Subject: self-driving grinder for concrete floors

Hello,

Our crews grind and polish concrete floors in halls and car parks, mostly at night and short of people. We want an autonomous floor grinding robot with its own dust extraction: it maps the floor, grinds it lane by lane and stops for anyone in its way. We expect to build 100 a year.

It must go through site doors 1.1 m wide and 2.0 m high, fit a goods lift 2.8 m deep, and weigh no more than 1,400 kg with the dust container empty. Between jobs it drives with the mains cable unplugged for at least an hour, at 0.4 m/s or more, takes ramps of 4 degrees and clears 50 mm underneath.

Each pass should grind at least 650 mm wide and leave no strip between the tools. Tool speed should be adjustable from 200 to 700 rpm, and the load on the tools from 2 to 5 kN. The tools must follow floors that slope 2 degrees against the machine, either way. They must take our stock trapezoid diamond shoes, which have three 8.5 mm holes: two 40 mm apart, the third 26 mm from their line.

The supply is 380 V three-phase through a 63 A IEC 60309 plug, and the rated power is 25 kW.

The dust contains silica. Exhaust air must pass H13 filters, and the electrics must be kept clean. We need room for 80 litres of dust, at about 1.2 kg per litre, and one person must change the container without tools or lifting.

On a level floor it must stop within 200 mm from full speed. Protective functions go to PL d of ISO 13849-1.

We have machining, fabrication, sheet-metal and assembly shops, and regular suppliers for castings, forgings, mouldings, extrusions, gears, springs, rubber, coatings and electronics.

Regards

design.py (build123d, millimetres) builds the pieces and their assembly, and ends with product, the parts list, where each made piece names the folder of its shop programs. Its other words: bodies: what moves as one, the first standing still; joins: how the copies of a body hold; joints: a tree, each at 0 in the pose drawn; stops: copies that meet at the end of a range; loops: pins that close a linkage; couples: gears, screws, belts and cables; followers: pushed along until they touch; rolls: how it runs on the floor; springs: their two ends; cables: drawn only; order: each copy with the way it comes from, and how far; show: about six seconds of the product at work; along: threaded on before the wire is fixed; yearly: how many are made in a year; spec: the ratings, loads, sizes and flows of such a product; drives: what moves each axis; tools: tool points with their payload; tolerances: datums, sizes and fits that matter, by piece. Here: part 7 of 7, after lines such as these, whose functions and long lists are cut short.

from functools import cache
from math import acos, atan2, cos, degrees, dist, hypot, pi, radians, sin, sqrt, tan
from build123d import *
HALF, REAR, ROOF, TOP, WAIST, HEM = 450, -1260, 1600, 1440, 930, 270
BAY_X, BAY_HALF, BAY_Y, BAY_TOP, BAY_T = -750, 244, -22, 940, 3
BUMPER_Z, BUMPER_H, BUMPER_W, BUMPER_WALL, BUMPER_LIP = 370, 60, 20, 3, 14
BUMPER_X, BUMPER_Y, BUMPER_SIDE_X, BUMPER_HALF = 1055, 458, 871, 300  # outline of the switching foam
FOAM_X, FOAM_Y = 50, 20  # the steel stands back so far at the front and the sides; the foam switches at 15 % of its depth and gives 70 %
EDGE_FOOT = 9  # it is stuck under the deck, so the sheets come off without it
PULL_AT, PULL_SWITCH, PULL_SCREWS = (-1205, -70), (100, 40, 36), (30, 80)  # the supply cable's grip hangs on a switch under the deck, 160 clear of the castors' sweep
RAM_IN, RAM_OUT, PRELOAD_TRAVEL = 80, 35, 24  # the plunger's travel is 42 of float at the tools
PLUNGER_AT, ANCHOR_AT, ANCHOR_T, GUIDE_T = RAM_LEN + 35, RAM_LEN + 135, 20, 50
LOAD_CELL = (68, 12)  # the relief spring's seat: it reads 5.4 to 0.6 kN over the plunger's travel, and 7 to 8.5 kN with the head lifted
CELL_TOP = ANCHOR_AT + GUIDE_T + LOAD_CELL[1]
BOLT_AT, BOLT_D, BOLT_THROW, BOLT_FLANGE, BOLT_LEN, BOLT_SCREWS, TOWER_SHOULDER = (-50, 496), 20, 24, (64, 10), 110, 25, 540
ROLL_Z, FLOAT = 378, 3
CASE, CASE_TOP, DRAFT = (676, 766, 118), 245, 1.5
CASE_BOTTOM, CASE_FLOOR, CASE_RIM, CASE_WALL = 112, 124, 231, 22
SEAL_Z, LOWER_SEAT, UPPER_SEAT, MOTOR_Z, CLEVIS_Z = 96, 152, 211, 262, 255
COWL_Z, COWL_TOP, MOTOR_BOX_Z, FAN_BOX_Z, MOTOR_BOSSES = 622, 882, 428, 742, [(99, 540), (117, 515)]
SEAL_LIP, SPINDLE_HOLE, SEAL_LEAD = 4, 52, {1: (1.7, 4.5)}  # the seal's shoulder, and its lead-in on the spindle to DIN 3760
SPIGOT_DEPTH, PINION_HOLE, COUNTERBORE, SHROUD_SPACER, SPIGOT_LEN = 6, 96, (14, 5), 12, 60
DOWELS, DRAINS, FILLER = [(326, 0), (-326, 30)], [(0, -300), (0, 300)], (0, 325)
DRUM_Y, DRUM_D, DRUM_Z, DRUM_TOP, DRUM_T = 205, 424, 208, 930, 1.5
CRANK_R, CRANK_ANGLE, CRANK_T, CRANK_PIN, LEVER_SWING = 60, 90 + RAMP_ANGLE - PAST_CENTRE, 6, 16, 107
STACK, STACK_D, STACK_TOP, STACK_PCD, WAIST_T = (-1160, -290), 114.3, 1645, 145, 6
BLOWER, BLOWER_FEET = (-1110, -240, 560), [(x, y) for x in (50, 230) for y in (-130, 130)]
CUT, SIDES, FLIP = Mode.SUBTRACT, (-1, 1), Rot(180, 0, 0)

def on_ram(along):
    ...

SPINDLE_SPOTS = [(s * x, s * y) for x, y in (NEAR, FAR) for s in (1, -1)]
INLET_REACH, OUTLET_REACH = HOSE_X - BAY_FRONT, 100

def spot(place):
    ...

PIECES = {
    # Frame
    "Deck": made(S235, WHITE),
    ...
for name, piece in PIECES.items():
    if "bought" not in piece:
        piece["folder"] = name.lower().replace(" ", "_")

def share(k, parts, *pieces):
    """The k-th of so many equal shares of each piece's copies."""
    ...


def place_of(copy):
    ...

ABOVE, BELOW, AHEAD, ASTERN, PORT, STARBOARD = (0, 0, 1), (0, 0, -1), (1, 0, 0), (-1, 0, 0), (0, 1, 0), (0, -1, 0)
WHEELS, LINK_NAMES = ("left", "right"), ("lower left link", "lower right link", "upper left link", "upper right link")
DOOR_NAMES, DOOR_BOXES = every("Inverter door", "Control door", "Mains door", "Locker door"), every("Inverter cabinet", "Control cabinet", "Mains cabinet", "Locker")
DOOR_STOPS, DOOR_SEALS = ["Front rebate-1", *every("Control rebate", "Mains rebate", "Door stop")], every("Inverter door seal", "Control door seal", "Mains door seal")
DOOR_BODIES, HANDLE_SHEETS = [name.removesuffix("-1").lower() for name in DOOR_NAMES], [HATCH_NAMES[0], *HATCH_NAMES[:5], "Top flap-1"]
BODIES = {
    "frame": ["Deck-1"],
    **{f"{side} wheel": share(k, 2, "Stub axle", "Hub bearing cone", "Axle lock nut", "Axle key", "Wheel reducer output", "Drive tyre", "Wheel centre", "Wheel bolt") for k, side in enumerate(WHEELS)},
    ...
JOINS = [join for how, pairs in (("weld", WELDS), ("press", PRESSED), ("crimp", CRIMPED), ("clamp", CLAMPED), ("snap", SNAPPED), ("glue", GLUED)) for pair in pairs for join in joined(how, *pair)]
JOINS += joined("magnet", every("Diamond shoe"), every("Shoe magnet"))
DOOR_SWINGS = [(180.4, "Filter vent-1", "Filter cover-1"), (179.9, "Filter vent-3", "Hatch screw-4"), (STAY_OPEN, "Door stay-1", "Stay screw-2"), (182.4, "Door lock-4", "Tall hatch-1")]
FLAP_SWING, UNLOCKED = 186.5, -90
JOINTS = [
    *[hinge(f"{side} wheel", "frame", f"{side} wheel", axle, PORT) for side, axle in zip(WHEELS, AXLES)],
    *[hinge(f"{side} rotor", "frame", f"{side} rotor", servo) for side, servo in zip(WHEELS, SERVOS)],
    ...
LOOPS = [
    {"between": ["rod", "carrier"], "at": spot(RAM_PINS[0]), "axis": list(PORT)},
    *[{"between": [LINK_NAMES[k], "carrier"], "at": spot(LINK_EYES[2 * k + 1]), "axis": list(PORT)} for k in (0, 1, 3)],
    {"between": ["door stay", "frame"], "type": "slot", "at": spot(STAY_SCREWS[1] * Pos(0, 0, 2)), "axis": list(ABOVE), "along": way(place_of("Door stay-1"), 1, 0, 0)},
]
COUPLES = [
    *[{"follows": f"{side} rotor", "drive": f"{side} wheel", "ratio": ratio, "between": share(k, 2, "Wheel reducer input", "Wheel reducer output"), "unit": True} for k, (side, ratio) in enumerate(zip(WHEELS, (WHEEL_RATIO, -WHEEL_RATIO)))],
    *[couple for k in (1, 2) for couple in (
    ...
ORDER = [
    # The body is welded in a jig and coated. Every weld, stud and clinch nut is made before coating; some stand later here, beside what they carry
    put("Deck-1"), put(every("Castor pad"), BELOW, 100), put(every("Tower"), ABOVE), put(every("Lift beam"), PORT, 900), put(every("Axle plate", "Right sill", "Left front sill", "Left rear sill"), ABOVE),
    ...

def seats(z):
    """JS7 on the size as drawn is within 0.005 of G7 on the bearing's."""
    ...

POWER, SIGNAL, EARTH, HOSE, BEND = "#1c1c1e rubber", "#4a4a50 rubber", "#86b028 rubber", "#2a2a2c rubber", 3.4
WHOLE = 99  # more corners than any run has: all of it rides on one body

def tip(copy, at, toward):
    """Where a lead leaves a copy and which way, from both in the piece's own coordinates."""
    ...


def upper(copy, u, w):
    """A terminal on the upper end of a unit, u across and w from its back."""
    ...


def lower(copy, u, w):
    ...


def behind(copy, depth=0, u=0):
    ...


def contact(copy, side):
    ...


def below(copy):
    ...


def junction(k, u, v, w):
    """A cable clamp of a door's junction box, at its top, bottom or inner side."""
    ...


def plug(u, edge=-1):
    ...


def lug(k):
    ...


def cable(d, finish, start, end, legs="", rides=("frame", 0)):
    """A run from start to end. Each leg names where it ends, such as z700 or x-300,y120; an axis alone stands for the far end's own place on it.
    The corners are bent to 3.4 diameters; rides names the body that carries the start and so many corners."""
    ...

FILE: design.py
# Supply rails
#   380 V three-phase, 55 A at most, in 16 mm2 for 90 C, which carries 70 A: inlet, main switch, main breaker (63 A), two contactors in series, line filter (75 A), inverter (45 A), grinding motor (36 A).
#     The blower (6 A) and the motor's fan (0.2 A) hang behind the contactors, each on its own starter; phase monitor, control supply and charger (4 A) on the 10 A branch breaker.
#     The motor's cable has a pair from its thermistor to the inverter, and the blower's a pair from its thermal switch, in series with its starter's trip contact.
#     The main switch is turned, and padlocked, from outside the rear door. Its auxiliary contact feeds the power relay's coil, so off is off on mains and on battery; the travel contactor then drops too.
#   48 V, in 16 mm2: the charger's 40 A join the battery through a 50 A breaker, so all the load passes the 63 A battery breaker, then the travel contactor and a 25 A fuse for each servo driver (4 mm2).
#     A servo takes 20 A, 45 A at peak, and the lift cylinder 11 A; each motor cable carries the brake pair, and each encoder has a cable of its own.
#     The DC converter hangs on a 10 A fuse and the power relay.
#   24 V, 10 A from the control supply, or from the DC converter on battery. Both end on the fuse module, which decouples them and gives each load a channel of 1 to 4 A:
#     safety relay with its sensors, head locks, computer, router with the lidars, remote module, interface board, and the doors' leads.
#     The board switches the buttons' lamps, blower starter, status lamps and door fans, and reads the safety relay, phase monitor, first start button (control on) and first selector (manual or auto).
#     The remote module pulses the three filter valves in turn, and reads the second start button and selector (extraction), both starters' trip contacts, and the vacuum, level and drum switches.
#     Grinding stops when blower or fan trips, when the drum is full or not docked, when the vacuum is under 3 kPa (a leak), or when it stays over 15 kPa after cleaning (blind filters). The charger feeds its bay's fan.
# Tool pressure: the third servo driver reads the load cell, which bears the relief spring wherever the plunger stands, and runs the cylinder in or out until the tools carry the set load.
# Stop circuit: both stop buttons, the foam bumper, the rear edge, all seven ultrasonic sensors, the cable's pull switch and the speed monitor feed the safety relay in two channels.
#   The drivers ramp down at 1.5 m/s2, where 2.2 would lift the tail; the relay then drops the three contactors, and takes torque off drivers and inverter through two pairs in the RS485 cable.
#   The spring brakes alone give 1.9 m/s2 and hold on 10 degrees. With the head raised the robot takes every ramp nose uphill: up nose first, and down tail first.
#   From 0.51 m/s it stops in 125, well within the sensors' field of 400. Near a wall, where a front or side field is muted, in reverse, and for the tail in a turn, the speed monitor allows 0.1 m/s,
#   from which it stops in 11 of the 16 that the rear edge gives after it switches. The rear field is never muted, so what stands behind is still 195 from the rear edge when it has stopped; it reverses 0.5 m at most, and so stays off its cable.
#   Nothing moves from the rear panel: a cycle starts from the blue button beside either stop button.
#   While the head locks' bolts are out, the relay keeps torque off the inverter, and the bolts are drawn back only once a cycle is started.
#   Cameras and sounder are fed and read by the computer.
# The earth core of the motor's cable bonds the head, through the motor's machined flange and its four bolts.
# Each door's leads meet in its junction box. One harness and the earth strap run down beside the hinge, and their bends below give the door's whole swing.
CABLES = [
    # Hoses: shroud to filter chamber, chamber to blower, blower to stack
    cable(56, HOSE, tip("Shroud port-1", (0, 0, SPIGOT_LEN), ABOVE), tip("Inlet bend-1", (0, -INLET_REACH - 40, INLET_REACH), STARBOARD), "x40 x,y", ("head", 1)),
    cable(56, HOSE, tip("Shroud port-2", (0, 0, SPIGOT_LEN), ABOVE), tip("Inlet bend-2", (0, -INLET_REACH - 40, INLET_REACH), STARBOARD), "x40 x,y", ("head", 1)),
    cable(80, HOSE, tip("Outlet bend-1", (0, -OUTLET_REACH - 40, OUTLET_REACH), STARBOARD), tip("Blower-1", (200, 115, -110), AHEAD), "z1160 x-630,z800 z"),
    cable(80, HOSE, tip("Blower-1", (STACK[0] - BLOWER[0], STACK[1] - BLOWER[1], 200), ABOVE), behind("Exhaust spigot-1")),
    # 380 V
    cable(22, POWER, behind("Mains inlet-1", -3), lower("Terminal block-2", -28, 24), "x-1127 z780 x,y,z900"),
    cable(15, POWER, upper("Terminal block-2", -30, 24), upper("Main switch-1", 0, 24), "z1040 y400,z1140 z1500 y"),
    cable(15, POWER, lower("Main switch-1", 0, 44), upper("Main breaker-1", 0, 44), "z1290 y"),
    cable(20, POWER, tip("Grinding motor-1", (200, 104, MOTOR_BOX_Z - 10), PORT), lower("Inverter-1", -60, 44), "y180 x530 x290,y280,z699.5 x", ("head", 2)),
    cable(15, POWER, lower("Main breaker-1", 20, 44), upper("Main contactor-1", 0, 44), "z1092 y"),
    cable(15, POWER, lower("Main contactor-1", -17, 64), lower("Main contactor-2", 17, 64), "z860 y"),
    cable(17, POWER, upper("Main contactor-2", 10, 72), lower("Line filter-1", 0, 60), "z1080 x-1190,z1125 z1225 y230 z978 x-1125,z938 z710 y-40 x y"),
    cable(15, POWER, upper("Line filter-1", 15, 80), upper("Inverter-1", 60, 80), "z1250 x"),
    cable(8, POWER, tip("Motor cowl-1", (200, 62, FAN_BOX_Z), PORT), upper("Fan starter-1", 10, 50), "y95 x590,y172 x490 x380,y186,z660 x270,y200,z742 x-450 y-190 z680 x-510 y-40 x-1050 y250 x-1110 z750 x-1170 z1150 y z1270 x", ("head", 3)),
    cable(8, POWER, upper("Main contactor-2", -16, 40), lower("Blower starter-1", 0, 40), "z1100 y"),
    cable(10, POWER, tip("Blower-1", (100, 0, 135), ABOVE), upper("Blower starter-1", 10, 50), "z750 x-1110 y-80 z660 y280 z760 x-1180 z1280 y x"),
    cable(6, POWER, upper("Main contactor-2", -6, 20), lower("Fan starter-1", 0, 24), "z1110 x-1120 y x"),
    cable(15, POWER, lower("Main breaker-1", -16, 20), upper("Branch breaker-1", 0, 20), "z1084 y"),
    cable(8, POWER, lower("Branch breaker-1", -18, 40), upper("Charger-1", -30, 50), "z921 x-1110,z903 z785 y220,z767 z690 y-40 x-450 z560 y154 x-430,y172 y220 x50 z500 y,z486 z430 x13 x0,z"),
    cable(7, POWER, lower("Branch breaker-1", 18, 20), upper("Control supply-1", 0, 16), "z928 x,z917 z870 y40 z1280 y"),
    cable(6, POWER, lower("Branch breaker-1", 0, 16), upper("Phase monitor-1", 0, 20), "z895 y300 x-1170 z1260 x-1125 y x"),
    # Earth
    cable(7, EARTH, lower("Terminal block-2", 10, 24), lug(4), "z x-1140 y"),
    cable(6, EARTH, lug(8), lower("Terminal block-2", 30, 24), "x-1150 z760 y360 x y"),
    cable(6, EARTH, lug(5), lug(1), "y405 z701 x,y285 z", ("inverter door", 1)),
    cable(6, EARTH, lug(6), lug(2), "y-405 z988 x,y-265 z", ("control door", 1)),
    cable(6, EARTH, lug(7), lug(3), "x-1215 z800 x-1102,y z", ("mains door", 1)),
    # 48 V
    cable(14, POWER, upper("Battery-1", 50, 120), lower("Battery breaker-1", 9, 40), "x-428 y-150 z690 y-54 x-300 y z810 x"),
    cable(14, POWER, upper("Battery breaker-1", -4, 24), upper("Terminal block-1", 30, 24), "z1005 x"),
    cable(12, POWER, upper("Charger-1", 30, 50), upper("Charger breaker-1", 0, 30), "x40 z630 y340 x-410 z540 y180 x z690 y-360 z1010 x-200 y x"),
    cable(12, POWER, lower("Charger breaker-1", -4, 20), lower("Battery breaker-1", -9, 20), "z820 x"),
    cable(14, POWER, lower("Terminal block-1", -28, 24), lower("Travel contactor-1", 0, 24), "z810 x"),
    cable(14, POWER, upper("Travel contactor-1", -14, 20), upper("Driver fuses-1", 19, 20), "z1005 x"),
    cable(10, POWER, upper("Driver fuses-1", -18, 46), lower("Servo driver-1", 0, 46), "z990 x"),
    cable(10, POWER, upper("Driver fuses-1", 0, 46), lower("Servo driver-2", 0, 46), "z1005 x"),
    cable(10, POWER, upper("Driver fuses-1", 18, 46), lower("Servo driver-3", 0, 46), "z995 x,z1035"),
    cable(10, POWER, tip("Wheel servo-1", (53, 0, 123), AHEAD), lower("Servo driver-1", -12, 121), "z250 x-378 y-11 x-390,y-29 y-90 z317 y-140,z332 z710 x y"),
    cable(6, SIGNAL, tip("Wheel servo-1", (49, 0, 161), AHEAD), lower("Servo driver-1", 12, 121), "z240 x-370 y-37 x-400,y-47 y-100 z317 y-130,z327 z700 x-310 y-240 z1020 x y"),
    cable(10, POWER, tip("Wheel servo-2", (53, 0, 123), AHEAD), lower("Servo driver-2", -12, 121), "z250 x-410 y-110 z640 y-180 x-260 z710 y z990 x"),
    cable(6, SIGNAL, tip("Wheel servo-2", (49, 0, 161), AHEAD), lower("Servo driver-2", 12, 121), "z240 x-410 y-100 z720 x-330 y-240 z1030 x y"),
    cable(8, POWER, tip("Lift cylinder-1", (94, -40, 440), STARBOARD), lower("Servo driver-3", -12, 121), "y-190 z710 x-250 y x-60 z1014 x,z1024", ("cylinder", 0)),
    cable(6, SIGNAL, tip("Lift cylinder-1", (94, -40, 400), STARBOARD), lower("Servo driver-3", 12, 121), "y-190 z700 x-240 y x", ("cylinder", 0)),
    cable(5, SIGNAL, tip("Load cell-1", (0, -LOAD_CELL[0] / 2, LOAD_CELL[1] / 2), STARBOARD), lower("Servo driver-3", 18, 80), "y-180 z720 x-250 y z945 x"),
    cable(4, SIGNAL, behind("Filter fan-7", 40), upper("Charger-1", 0, 76), "x20 z425 y z"),
    cable(7, POWER, lower("Terminal block-1", 0, 44), upper("Power relay-1", -4, 20), "z780 x-285 z710 y-180 x-460 y-120 z1005 x-535 y-305 z1165 x-585 y x"),
    cable(5, POWER, upper("Power relay-1", 6, 44), upper("DC converter-1", 17, 44), "z1205 x"),
    cable(4, SIGNAL, lower("Main switch-1", 30, 20), lower("Power relay-1", 0, 16), "z1270 y290 x-1140 z730 x-1080 y-40 x-560 z1000 y x-600 z1030 x"),
    # 24 V
    cable(7, POWER, lower("Control supply-1", 15, 60), upper("Fuse module-1", 0, 66), "z1100 y310 x-1170 z900 x-1120 z680 y-80 z980 x-930 y-330 z1170 x y"),
    cable(7, POWER, lower("DC converter-1", -8, 24), lower("Fuse module-1", 8, 24), "z1005 x"),
    cable(9, POWER, lower("Fuse module-1", 8, 48), lower("Signal terminals-1", 42, 24), "z1010 x-740 y-330 x y"),
    cable(6, POWER, upper("Signal terminals-1", 34, 16), upper("Safety relay-1", -14, 24), "z1136 y,z1148 z1190 x"),
    cable(6, POWER, upper("Signal terminals-1", -34, 16), lower("Navigation computer-1", 6, 24), "z1258 y,z1270"),
    cable(5, POWER, upper("Signal terminals-1", 0, 16), lower("Router-1", -40, 26), "z1190 x-742 x-731,y x-660 z1280 x,z1292"),
    cable(5, POWER, upper("Signal terminals-1", 17, 16), plug(-47.5), "z1150 y-270 x y"),
    # Stop circuit
    cable(6, SIGNAL, upper("Signal terminals-1", 40, 34), upper("Safety relay-1", 0, 70), "z1220 x z1171 y,z1165"),
    cable(4, SIGNAL, tip("Front safety edge-1", (290, BUMPER_W - BUMPER_Y + FOAM_Y, BUMPER_Z - BUMPER_LIP / 2), PORT), lower("Safety relay-1", -14, 70), "y-390 x120,z374 y-200 x-530 y-230 z910 y-190 z970 y-220 x y"),
    cable(4, SIGNAL, tip("Rear safety edge-1", (-1095, EDGE_FOOT - HALF, 4), PORT), lower("Safety relay-1", -14, 48), "y-117 x-1190 z320 y-40 z1000 x-890 y x-839 x-832,z1020 x"),
    cable(3, SIGNAL, behind("Ultrasonic sensor-1"), lower("Safety relay-1", 14, 78), "x865,y386 x817,y428 x262 y400 x120 y200,z380 x-455 y-190 z645 x-505 z970 y z1020 x"),
    cable(3, SIGNAL, behind("Ultrasonic sensor-2"), lower("Safety relay-1", 0, 78), "x865,y-386 x817,y-428 x262 y-400 x120 y-200,z380 x-640 y-230 z910 y-190 z990 y x"),
    cable(3, SIGNAL, behind("Ultrasonic sensor-3"), lower("Safety relay-1", 14, 62), "x995 y-275,z404 x817,y-428 x262 y-400 x120 y-200,z386 x-520 y-230 z910 y-190 z980 y z1020 x"),
    cable(5, SIGNAL, lower("Main contactor-1", 16, 24), lower("Safety relay-1", 0, 48), "z900 y260 x-1140 z710 y-50 z990 x-890 y-240 x-816 x-807,y x-770 z1016 x,z1026"),
    cable(5, SIGNAL, lower("Main contactor-2", -16, 24), lower("Safety relay-1", 14, 48), "z890 y260 x-1130 z680 y-40 z980 x-890 y-260 x z1015 y,z1024"),
    cable(5, SIGNAL, lower("Travel contactor-1", 14, 48), lower("Safety relay-1", 14, 36), "z840 y-230 x-320 z720 y-190 z1000 x-530 y z950 x-650 z1000 x"),
    cable(3, SIGNAL, behind("Ultrasonic sensor-4"), lower("Safety relay-1", -14, 79), "y-400 x-770 z910 y-190 x-900 z1000 y x"),
    cable(3, SIGNAL, behind("Ultrasonic sensor-5"), lower("Safety relay-1", -14, 59), "y400 z720 y-30 x-890 z970 y-240 x-810 z1010 x y"),
    cable(4, SIGNAL, behind("Rear sensor-1", 30), lower("Safety relay-1", -14, 34), "x-1200 y-40 z990 y-70 x-930 y-210 z1020 x-810 y x"),
    cable(4, SIGNAL, behind("Rear sensor-2", 30), lower("Safety relay-1", -14, 92), "x-1215 y-240 z760 x-950 y-120 z995 x-920 y x"),
    cable(4, SIGNAL, tip("Pull switch-1", (PULL_SWITCH[1] / 2, -8, -18), (1, 0, 0)), lower("Safety relay-1", 0, 63), "y-125 z330 y-50 z1000 y-80 x-935 z965 y-240 x z1010 y"),
    cable(5, SIGNAL, behind("Head lock-1", BOLT_LEN), lower("Safety relay-1", 0, 16), "y-10 z650 x-100 z720 y-70 x-590 z1000 y z960 x-810 z1020 x"),
    cable(5, SIGNAL, behind("Head lock-2", BOLT_LEN), lower("Safety relay-1", 14, 16), "y-20 z650 y-60 z710 x-580 z1000 x-620 y x"),
    cable(5, SIGNAL, upper("Servo driver-1", 0, 100), lower("Speed monitor-1", 0, 70), "z1250 y-260 x-340 z720 y-170 z970 x-610 y-210 x y"),
    cable(5, SIGNAL, upper("Servo driver-2", 0, 100), lower("Speed monitor-1", 0, 40), "z1250 y-240 x-360 z720 y-180 z960 x-630 z1000 y-220 x y"),
    cable(4, SIGNAL, upper("Speed monitor-1", 0, 48), upper("Safety relay-1", 0, 48), "z1160 x"),
    # Bus
    cable(5, SIGNAL, upper("Signal terminals-1", -17, 16), lower("Navigation computer-1", 23, 24), "z1257 y,z1268"),
    cable(5, SIGNAL, upper("Navigation computer-1", 80, 20), plug(39, 1), "z1500 x-724 x-714,y x-680 z1364 x-650,z1359 z1316 x,z1307"),
    cable(6, SIGNAL, lower("Signal terminals-1", -7, 24), upper("Servo driver-1", -15, 30), "z990 y-300 x-620 y-190 x-350 z710 y z1250 x"),
    cable(6, SIGNAL, upper("Servo driver-1", 15, 60), upper("Servo driver-2", -15, 60), "z1250 x"),
    cable(6, SIGNAL, upper("Servo driver-2", 15, 60), upper("Servo driver-3", -15, 60), "z1250 x"),
    cable(6, SIGNAL, upper("Servo driver-3", 15, 30), lower("Inverter-1", 80, 120), "z1250 y-360 z700 x-270 y x"),
    cable(6, SIGNAL, upper("Navigation computer-1", 60, 18), upper("Router-1", -42, 18), "z1510 x"),
    # Interface board
    cable(4, SIGNAL, upper("Signal terminals-1", 25, 34), plug(-11), "z1170 y-290 x y"),
    cable(4, SIGNAL, upper("Signal terminals-1", 9, 34), plug(-1), "z1170 y-300 x y"),
    cable(3, SIGNAL, upper("Safety relay-1", 14, 24), plug(18), "z1170 x-683 x-675,y x"),
    cable(3, SIGNAL, upper("Signal terminals-1", -9, 34), plug(25), "z1170 y-310 x y"),
    cable(3, SIGNAL, upper("Signal terminals-1", -26, 34), plug(32), "z1170 y-320 x y"),
    cable(4, SIGNAL, upper("Blower starter-1", -12, 24), plug(-21.5), "z1260 x-1140 y270 z700 y-60 z1000 x-910 y-340 z1184 x y"),
    cable(3, SIGNAL, upper("Signal terminals-1", -42, 34), plug(-31.5), "z1160 y-290 x y"),
    cable(3, SIGNAL, lower("Phase monitor-1", 0, 70), plug(39), "z1130 y270 z690 y-60 z990 x-920 y-330 z1160 x-690 y x"),
    # Remote module
    cable(5, SIGNAL, upper("Signal terminals-1", 51, 34), upper("Remote module-1", -14, 44), "z1200 x,y"),
    cable(3, SIGNAL, upper("Fan starter-1", -12, 24), upper("Blower starter-1", 12, 24), "z1260 y"),
    cable(4, SIGNAL, lower("Blower starter-1", -14, 20), lower("Remote module-1", -12, 24), "z1120 x-1150 y260 z730 y-50 z1010 x-930 y-210 x y"),
    cable(6, SIGNAL, junction(4, -20, -15, -25), lower("Remote module-1", 8, 40), "x-660 z1520 y0 x-600 y-50 z1010 x-540 y-210 x y"),
    cable(5, SIGNAL, tip("Pulse valve-1", (0, -22, 80), STARBOARD), junction(4, -10, -45, -25), "y215 z x"),
    cable(5, SIGNAL, tip("Pulse valve-2", (0, -22, 80), STARBOARD), junction(4, -20, -30, -25), "y z"),
    cable(5, SIGNAL, tip("Pulse valve-3", (0, -22, 80), STARBOARD), junction(4, -20, 10, -25), "y z"),
    cable(4, SIGNAL, tip("Vacuum switch-1", (0, 0, 50), ABOVE), junction(4, 10, -45, -25), "z1510 y310 z x"),
    cable(4, SIGNAL, tip("Level switch-1", (0, 0, 60), ABOVE), junction(4, -20, 30, -25), "z1515 x-720 y z"),
    cable(4, SIGNAL, tip("Drum switch-1", (0, 0, 35), ABOVE), lower("Remote module-1", 8, 64), "y-75 z990 x-635 y-250 z1025 y x"),
    # Doors
    cable(9, SIGNAL, junction(1, 0, -45, -40), lower("Signal terminals-1", 8, 28), "z761 y250 z690 x-320 y60 y20,z670 y-114 z732 y-180 z980 x-588 x-607,y-210 x-702 x-718,y-250 x z1028 y,z1042", ("inverter door", 0)),
    cable(9, SIGNAL, junction(2, 0, -45, -40), lower("Signal terminals-1", 23, 28), "z1048 y-220 z960 x z1016 y,z1036", ("control door", 0)),
    cable(9, SIGNAL, junction(3, 0, -45, -40), lower("Signal terminals-1", -22, 28), "z860 x-1070 y230 z778 x-1110,z762 z680 y-50 z970 x-960 y-200 y-217,z960 y-270 x z1017 y,z1037", ("mains door", 0)),
    cable(4, SIGNAL, behind("Status lamp-1", 16), junction(1, 12, 45, -30), "y x", ("inverter door", WHOLE)),
    cable(4, SIGNAL, behind("Filter fan-1", 40), behind("Filter fan-2", 40, -11), "y390 x", ("inverter door", WHOLE)),
    cable(4, SIGNAL, behind("Filter fan-2", 40), junction(1, -20, -30, -40), "y392 y,z", ("inverter door", WHOLE)),
    cable(5, SIGNAL, below("Emergency stop button-1"), junction(1, -10, 45, -40), "z1222 x,y", ("inverter door", WHOLE)),
    cable(4, SIGNAL, below("Reset button-1"), junction(1, 2, 45, -40), "z1236 x,y", ("inverter door", WHOLE)),
    cable(4, SIGNAL, behind("Status lamp-2", 16), junction(2, 12, 45, -30), "y x", ("control door", WHOLE)),
    cable(4, SIGNAL, behind("Filter fan-3", 40), behind("Filter fan-4", 40, -11), "y-390 x", ("control door", WHOLE)),
    cable(4, SIGNAL, behind("Filter fan-4", 40), junction(2, -20, -30, -40), "y-392 y,z", ("control door", WHOLE)),
    cable(5, SIGNAL, below("Emergency stop button-2"), junction(2, -10, 45, -40), "z1385 x,y", ("control door", WHOLE)),
    cable(4, SIGNAL, below("Reset button-2"), junction(2, 2, 45, -40), "z1400 x,y", ("control door", WHOLE)),
    cable(4, SIGNAL, behind("Status lamp-3", 16), junction(3, 12, 45, -30), "x y", ("mains door", WHOLE)),
    cable(4, SIGNAL, behind("Filter fan-5", 40), behind("Filter fan-6", 40, -11), "x-1200 y", ("mains door", WHOLE)),
    cable(4, SIGNAL, behind("Filter fan-6", 40), junction(3, -20, -30, -40), "x-1202 x,z", ("mains door", WHOLE)),
    cable(3, SIGNAL, contact("Start button-1", 1), junction(3, -4, 45, -30), "y185 x-1205 z1335 x y", ("mains door", WHOLE)),
    cable(3, SIGNAL, contact("Start button-2", 1), junction(3, -12, 45, -30), "y105 x-1205 z1325 x y", ("mains door", WHOLE)),
    cable(3, SIGNAL, contact("Selector switch-1", 1), junction(3, 4, 45, -42), "y155 z1270 y x", ("mains door", WHOLE)),
    cable(3, SIGNAL, contact("Selector switch-2", 1), junction(3, -12, 45, -42), "y z1340 x", ("mains door", WHOLE)),
    # Sensors and antennas
    cable(7, SIGNAL, behind("Lidar-1"), upper("Router-1", 42, 18), "z1510 x-450 y-290 x y"),
    cable(6, SIGNAL, behind("Scanner base-1"), upper("Router-1", 25, 18), "z1584 x-450,z1573 z1520 y-290 x y"),
    cable(5, SIGNAL, behind("Puck antenna-1", 12), upper("Router-1", 8, 18), "z1530 x-422 x-433,y-280 x-590 y-230 z1503 x,z1493 z1475 y,z1466"),

    cable(5, SIGNAL, behind("Puck antenna-2", 12), upper("Router-1", -9, 18), "z1520 x-440 y-300 x y-250 z1490 y,z1479"),
    cable(5, SIGNAL, behind("Rod antenna-1", 12), lower("Router-1", 20, 26), "x-1228 x-1217,y-40 x-440 y-250 y-261,z1510 y-300 x-580 z1414 x,z1405 z1370 y"),
    cable(5, SIGNAL, behind("Rod antenna-2", 12), lower("Router-1", 38, 26), "x-1230 y-190 x-580 z1000 y-230 z1309 x,z1321 z1349 y,z1361"),
    cable(4, SIGNAL, behind("Sounder-1"), upper("Navigation computer-1", 40, 40), "x-207 x-217,y-10 x-330 y-290 x y"),
    cable(5, SIGNAL, tip("Left camera-1", (-25, -52, 14), ASTERN), lower("Navigation computer-1", 85, 61), "x175 z1415 y-190 x-470 z1490 x-430 y-300 z1530 x-780 z1497 y,z1488 z1300 x"),
    cable(5, SIGNAL, tip("Right camera-1", (25, -52, 14), AHEAD), lower("Navigation computer-1", 68, 61), "x180 y-190 x-506 x-511,z1040 x-550 z1000 y-290 x-729 x-741,y x-810 z1265 x,z1272"),
    cable(5, SIGNAL, behind("Rear camera-1"), lower("Navigation computer-1", 51, 61), "x-1220 z740 y-190 x-1020 z1000 y-230 z1290 x-860 y z1317 x,z1327"),
]

product = {
    "name": "Autonomous floor grinding robot",
    "yearly": 100,
    "pieces": PIECES,
    "bodies": BODIES,
    "joins": JOINS,
    "joints": JOINTS,
    "loops": LOOPS,
    "couples": COUPLES,
    "followers": [{"joint": "drum", "between": ["Drum ramp-1", "Roller outer-1"], "toward": -1}],
    "stops": [
        {"joint": "head roll", "at": FLOAT, "between": ["Yoke web-1", "Carrier side-1"]}, {"joint": "head roll", "at": -FLOAT, "between": ["Yoke web-1", "Carrier side-2"]},
        *[{"joint": "head pitch", "at": s * FLOAT, "between": ["Yoke arm-1", "Clevis base-1"]} for s in SIDES],
        {"joint": "preload", "at": 0, "between": ["Spring cap-1", "Load cell-1"]}, {"joint": "preload", "at": PRELOAD_TRAVEL, "between": ["Plunger-1", "Plunger guide-1"]},
        {"joint": "drum lever", "at": 0, "between": ["Lever hoop-1", "Drum shell-1"]},
        *[{"joint": f"{name} lock", "at": at, "between": share(k, 4, "Lock cam", "Door lock")} for k, name in enumerate(DOOR_BODIES) for at in (UNLOCKED, 0)],
        *[{"joint": name, "at": 0, "between": [DOOR_NAMES[k], DOOR_STOPS[k]]} for k, name in enumerate(DOOR_BODIES)],
        *[{"joint": name, "at": at, "between": pair} for name, (at, *pair) in zip(DOOR_BODIES, DOOR_SWINGS)],
        {"joint": "top flap", "at": 0, "between": ["Top flap-1", "Flap magnet-1"]}, {"joint": "top flap", "at": FLAP_SWING, "between": ["Handle screw-26", "Filter cover-1"]},
    ],
    "springs": [{"copy": "Preload spring-1", "from": ["plunger", spot(place_of("Preload spring-1"))], "to": ["frame", spot(on_ram(ANCHOR_AT))]},
                {"copy": "Relief spring-1", "from": ["frame", spot(on_ram(CELL_TOP))], "to": ["plunger", spot(place_of("Spring cap-1"))]}],
    "drives": [
        *[{"joint": f"{side} wheel", "by": share(k, 2, "Wheel servo", "Wheel servo rotor"), "rated": 190, "peak": 400, "speed": 190, "brake": True} for k, side in enumerate(WHEELS)],
        {"joint": "lift", "by": ["Lift cylinder-1", "Lift rod-1"], "rated": 10000, "peak": 15000, "speed": 10, "brake": True},
        *[{"joint": f"{side} head lock", "by": share(k, 2, "Head lock", "Lock bolt"), "rated": 40, "peak": 40, "speed": 150} for k, side in enumerate(WHEELS)],
        {"joint": "grinding motor", "by": ["Grinding motor-1", "Motor rotor-1"], "rated": 120, "peak": 180, "speed": 8820},  # 1470 rpm rated; the inverter runs it from 375 to 2000, and caps it at 17 kW
    ],
    "rolls": {"along": list(AHEAD), "wheels": [[f"{side} {joint}", f"{tread}-{k + 1}"] for joint, tread in (("wheel", "Drive tyre"), ("castor wheel", "Castor wheel")) for k, side in enumerate(WHEELS)]},
    "tools": [{"on": "Drum bottom-1", "at": [BAY_X, DRUM_Y, DRUM_Z], "payload_kg": 120}],  # 100 litres of concrete dust
    "cables": CABLES,
    "order": ORDER,
    "show": [
        {"move": {"lift": RAM_IN, "preload": 0}, "seconds": 1},
        {"move": {"left head lock": BOLT_THROW, "right head lock": BOLT_THROW}, "seconds": 0.3},
        {"move": {"roll": 300}, "seconds": 0.8},
        {"move": {"left head lock": 0, "right head lock": 0}, "seconds": 0.3},
        {"move": {"lift": 0, "preload": 0, "grinding motor": 720}, "seconds": 1},
        {"move": {"lift": -PRELOAD_TRAVEL / 2, "preload": PRELOAD_TRAVEL / 2, "roll": 1100, "grinding motor": 3600}, "seconds": 2.3, "steady": True},
        {"move": {"drum lever": LEVER_SWING}, "seconds": 1},
    ],
    "tolerances": {
        "Gear case": {"general": "ISO 2768-mK", "datums": [[0, CASE[1] / 2 - 8, CASE_RIM], *[[*p, CASE_RIM - 5] for p in DOWELS]],
                      "features": [*seats(LOWER_SEAT - 8), *[{"at": [*p, SEAL_Z + SEAL_LIP + 4], "size": "H8", "position": 0.1, "ra": 1.6} for p in SPINDLE_SPOTS]]},
        "Gear cover": {"general": "ISO 2768-mK", "datums": [[0, CASE[1] / 2 - 8, CASE_RIM], [*DOWELS[0], CASE_RIM + 5], [DOWELS[1][0], DOWELS[1][1] + 4, CASE_RIM + 5]], "features": seats(UPPER_SEAT + 8)},
    },
    "spec": {"size": [2510, 960, 1750], "grams": 1250000, "volts": 380, "watts": 25000},
}
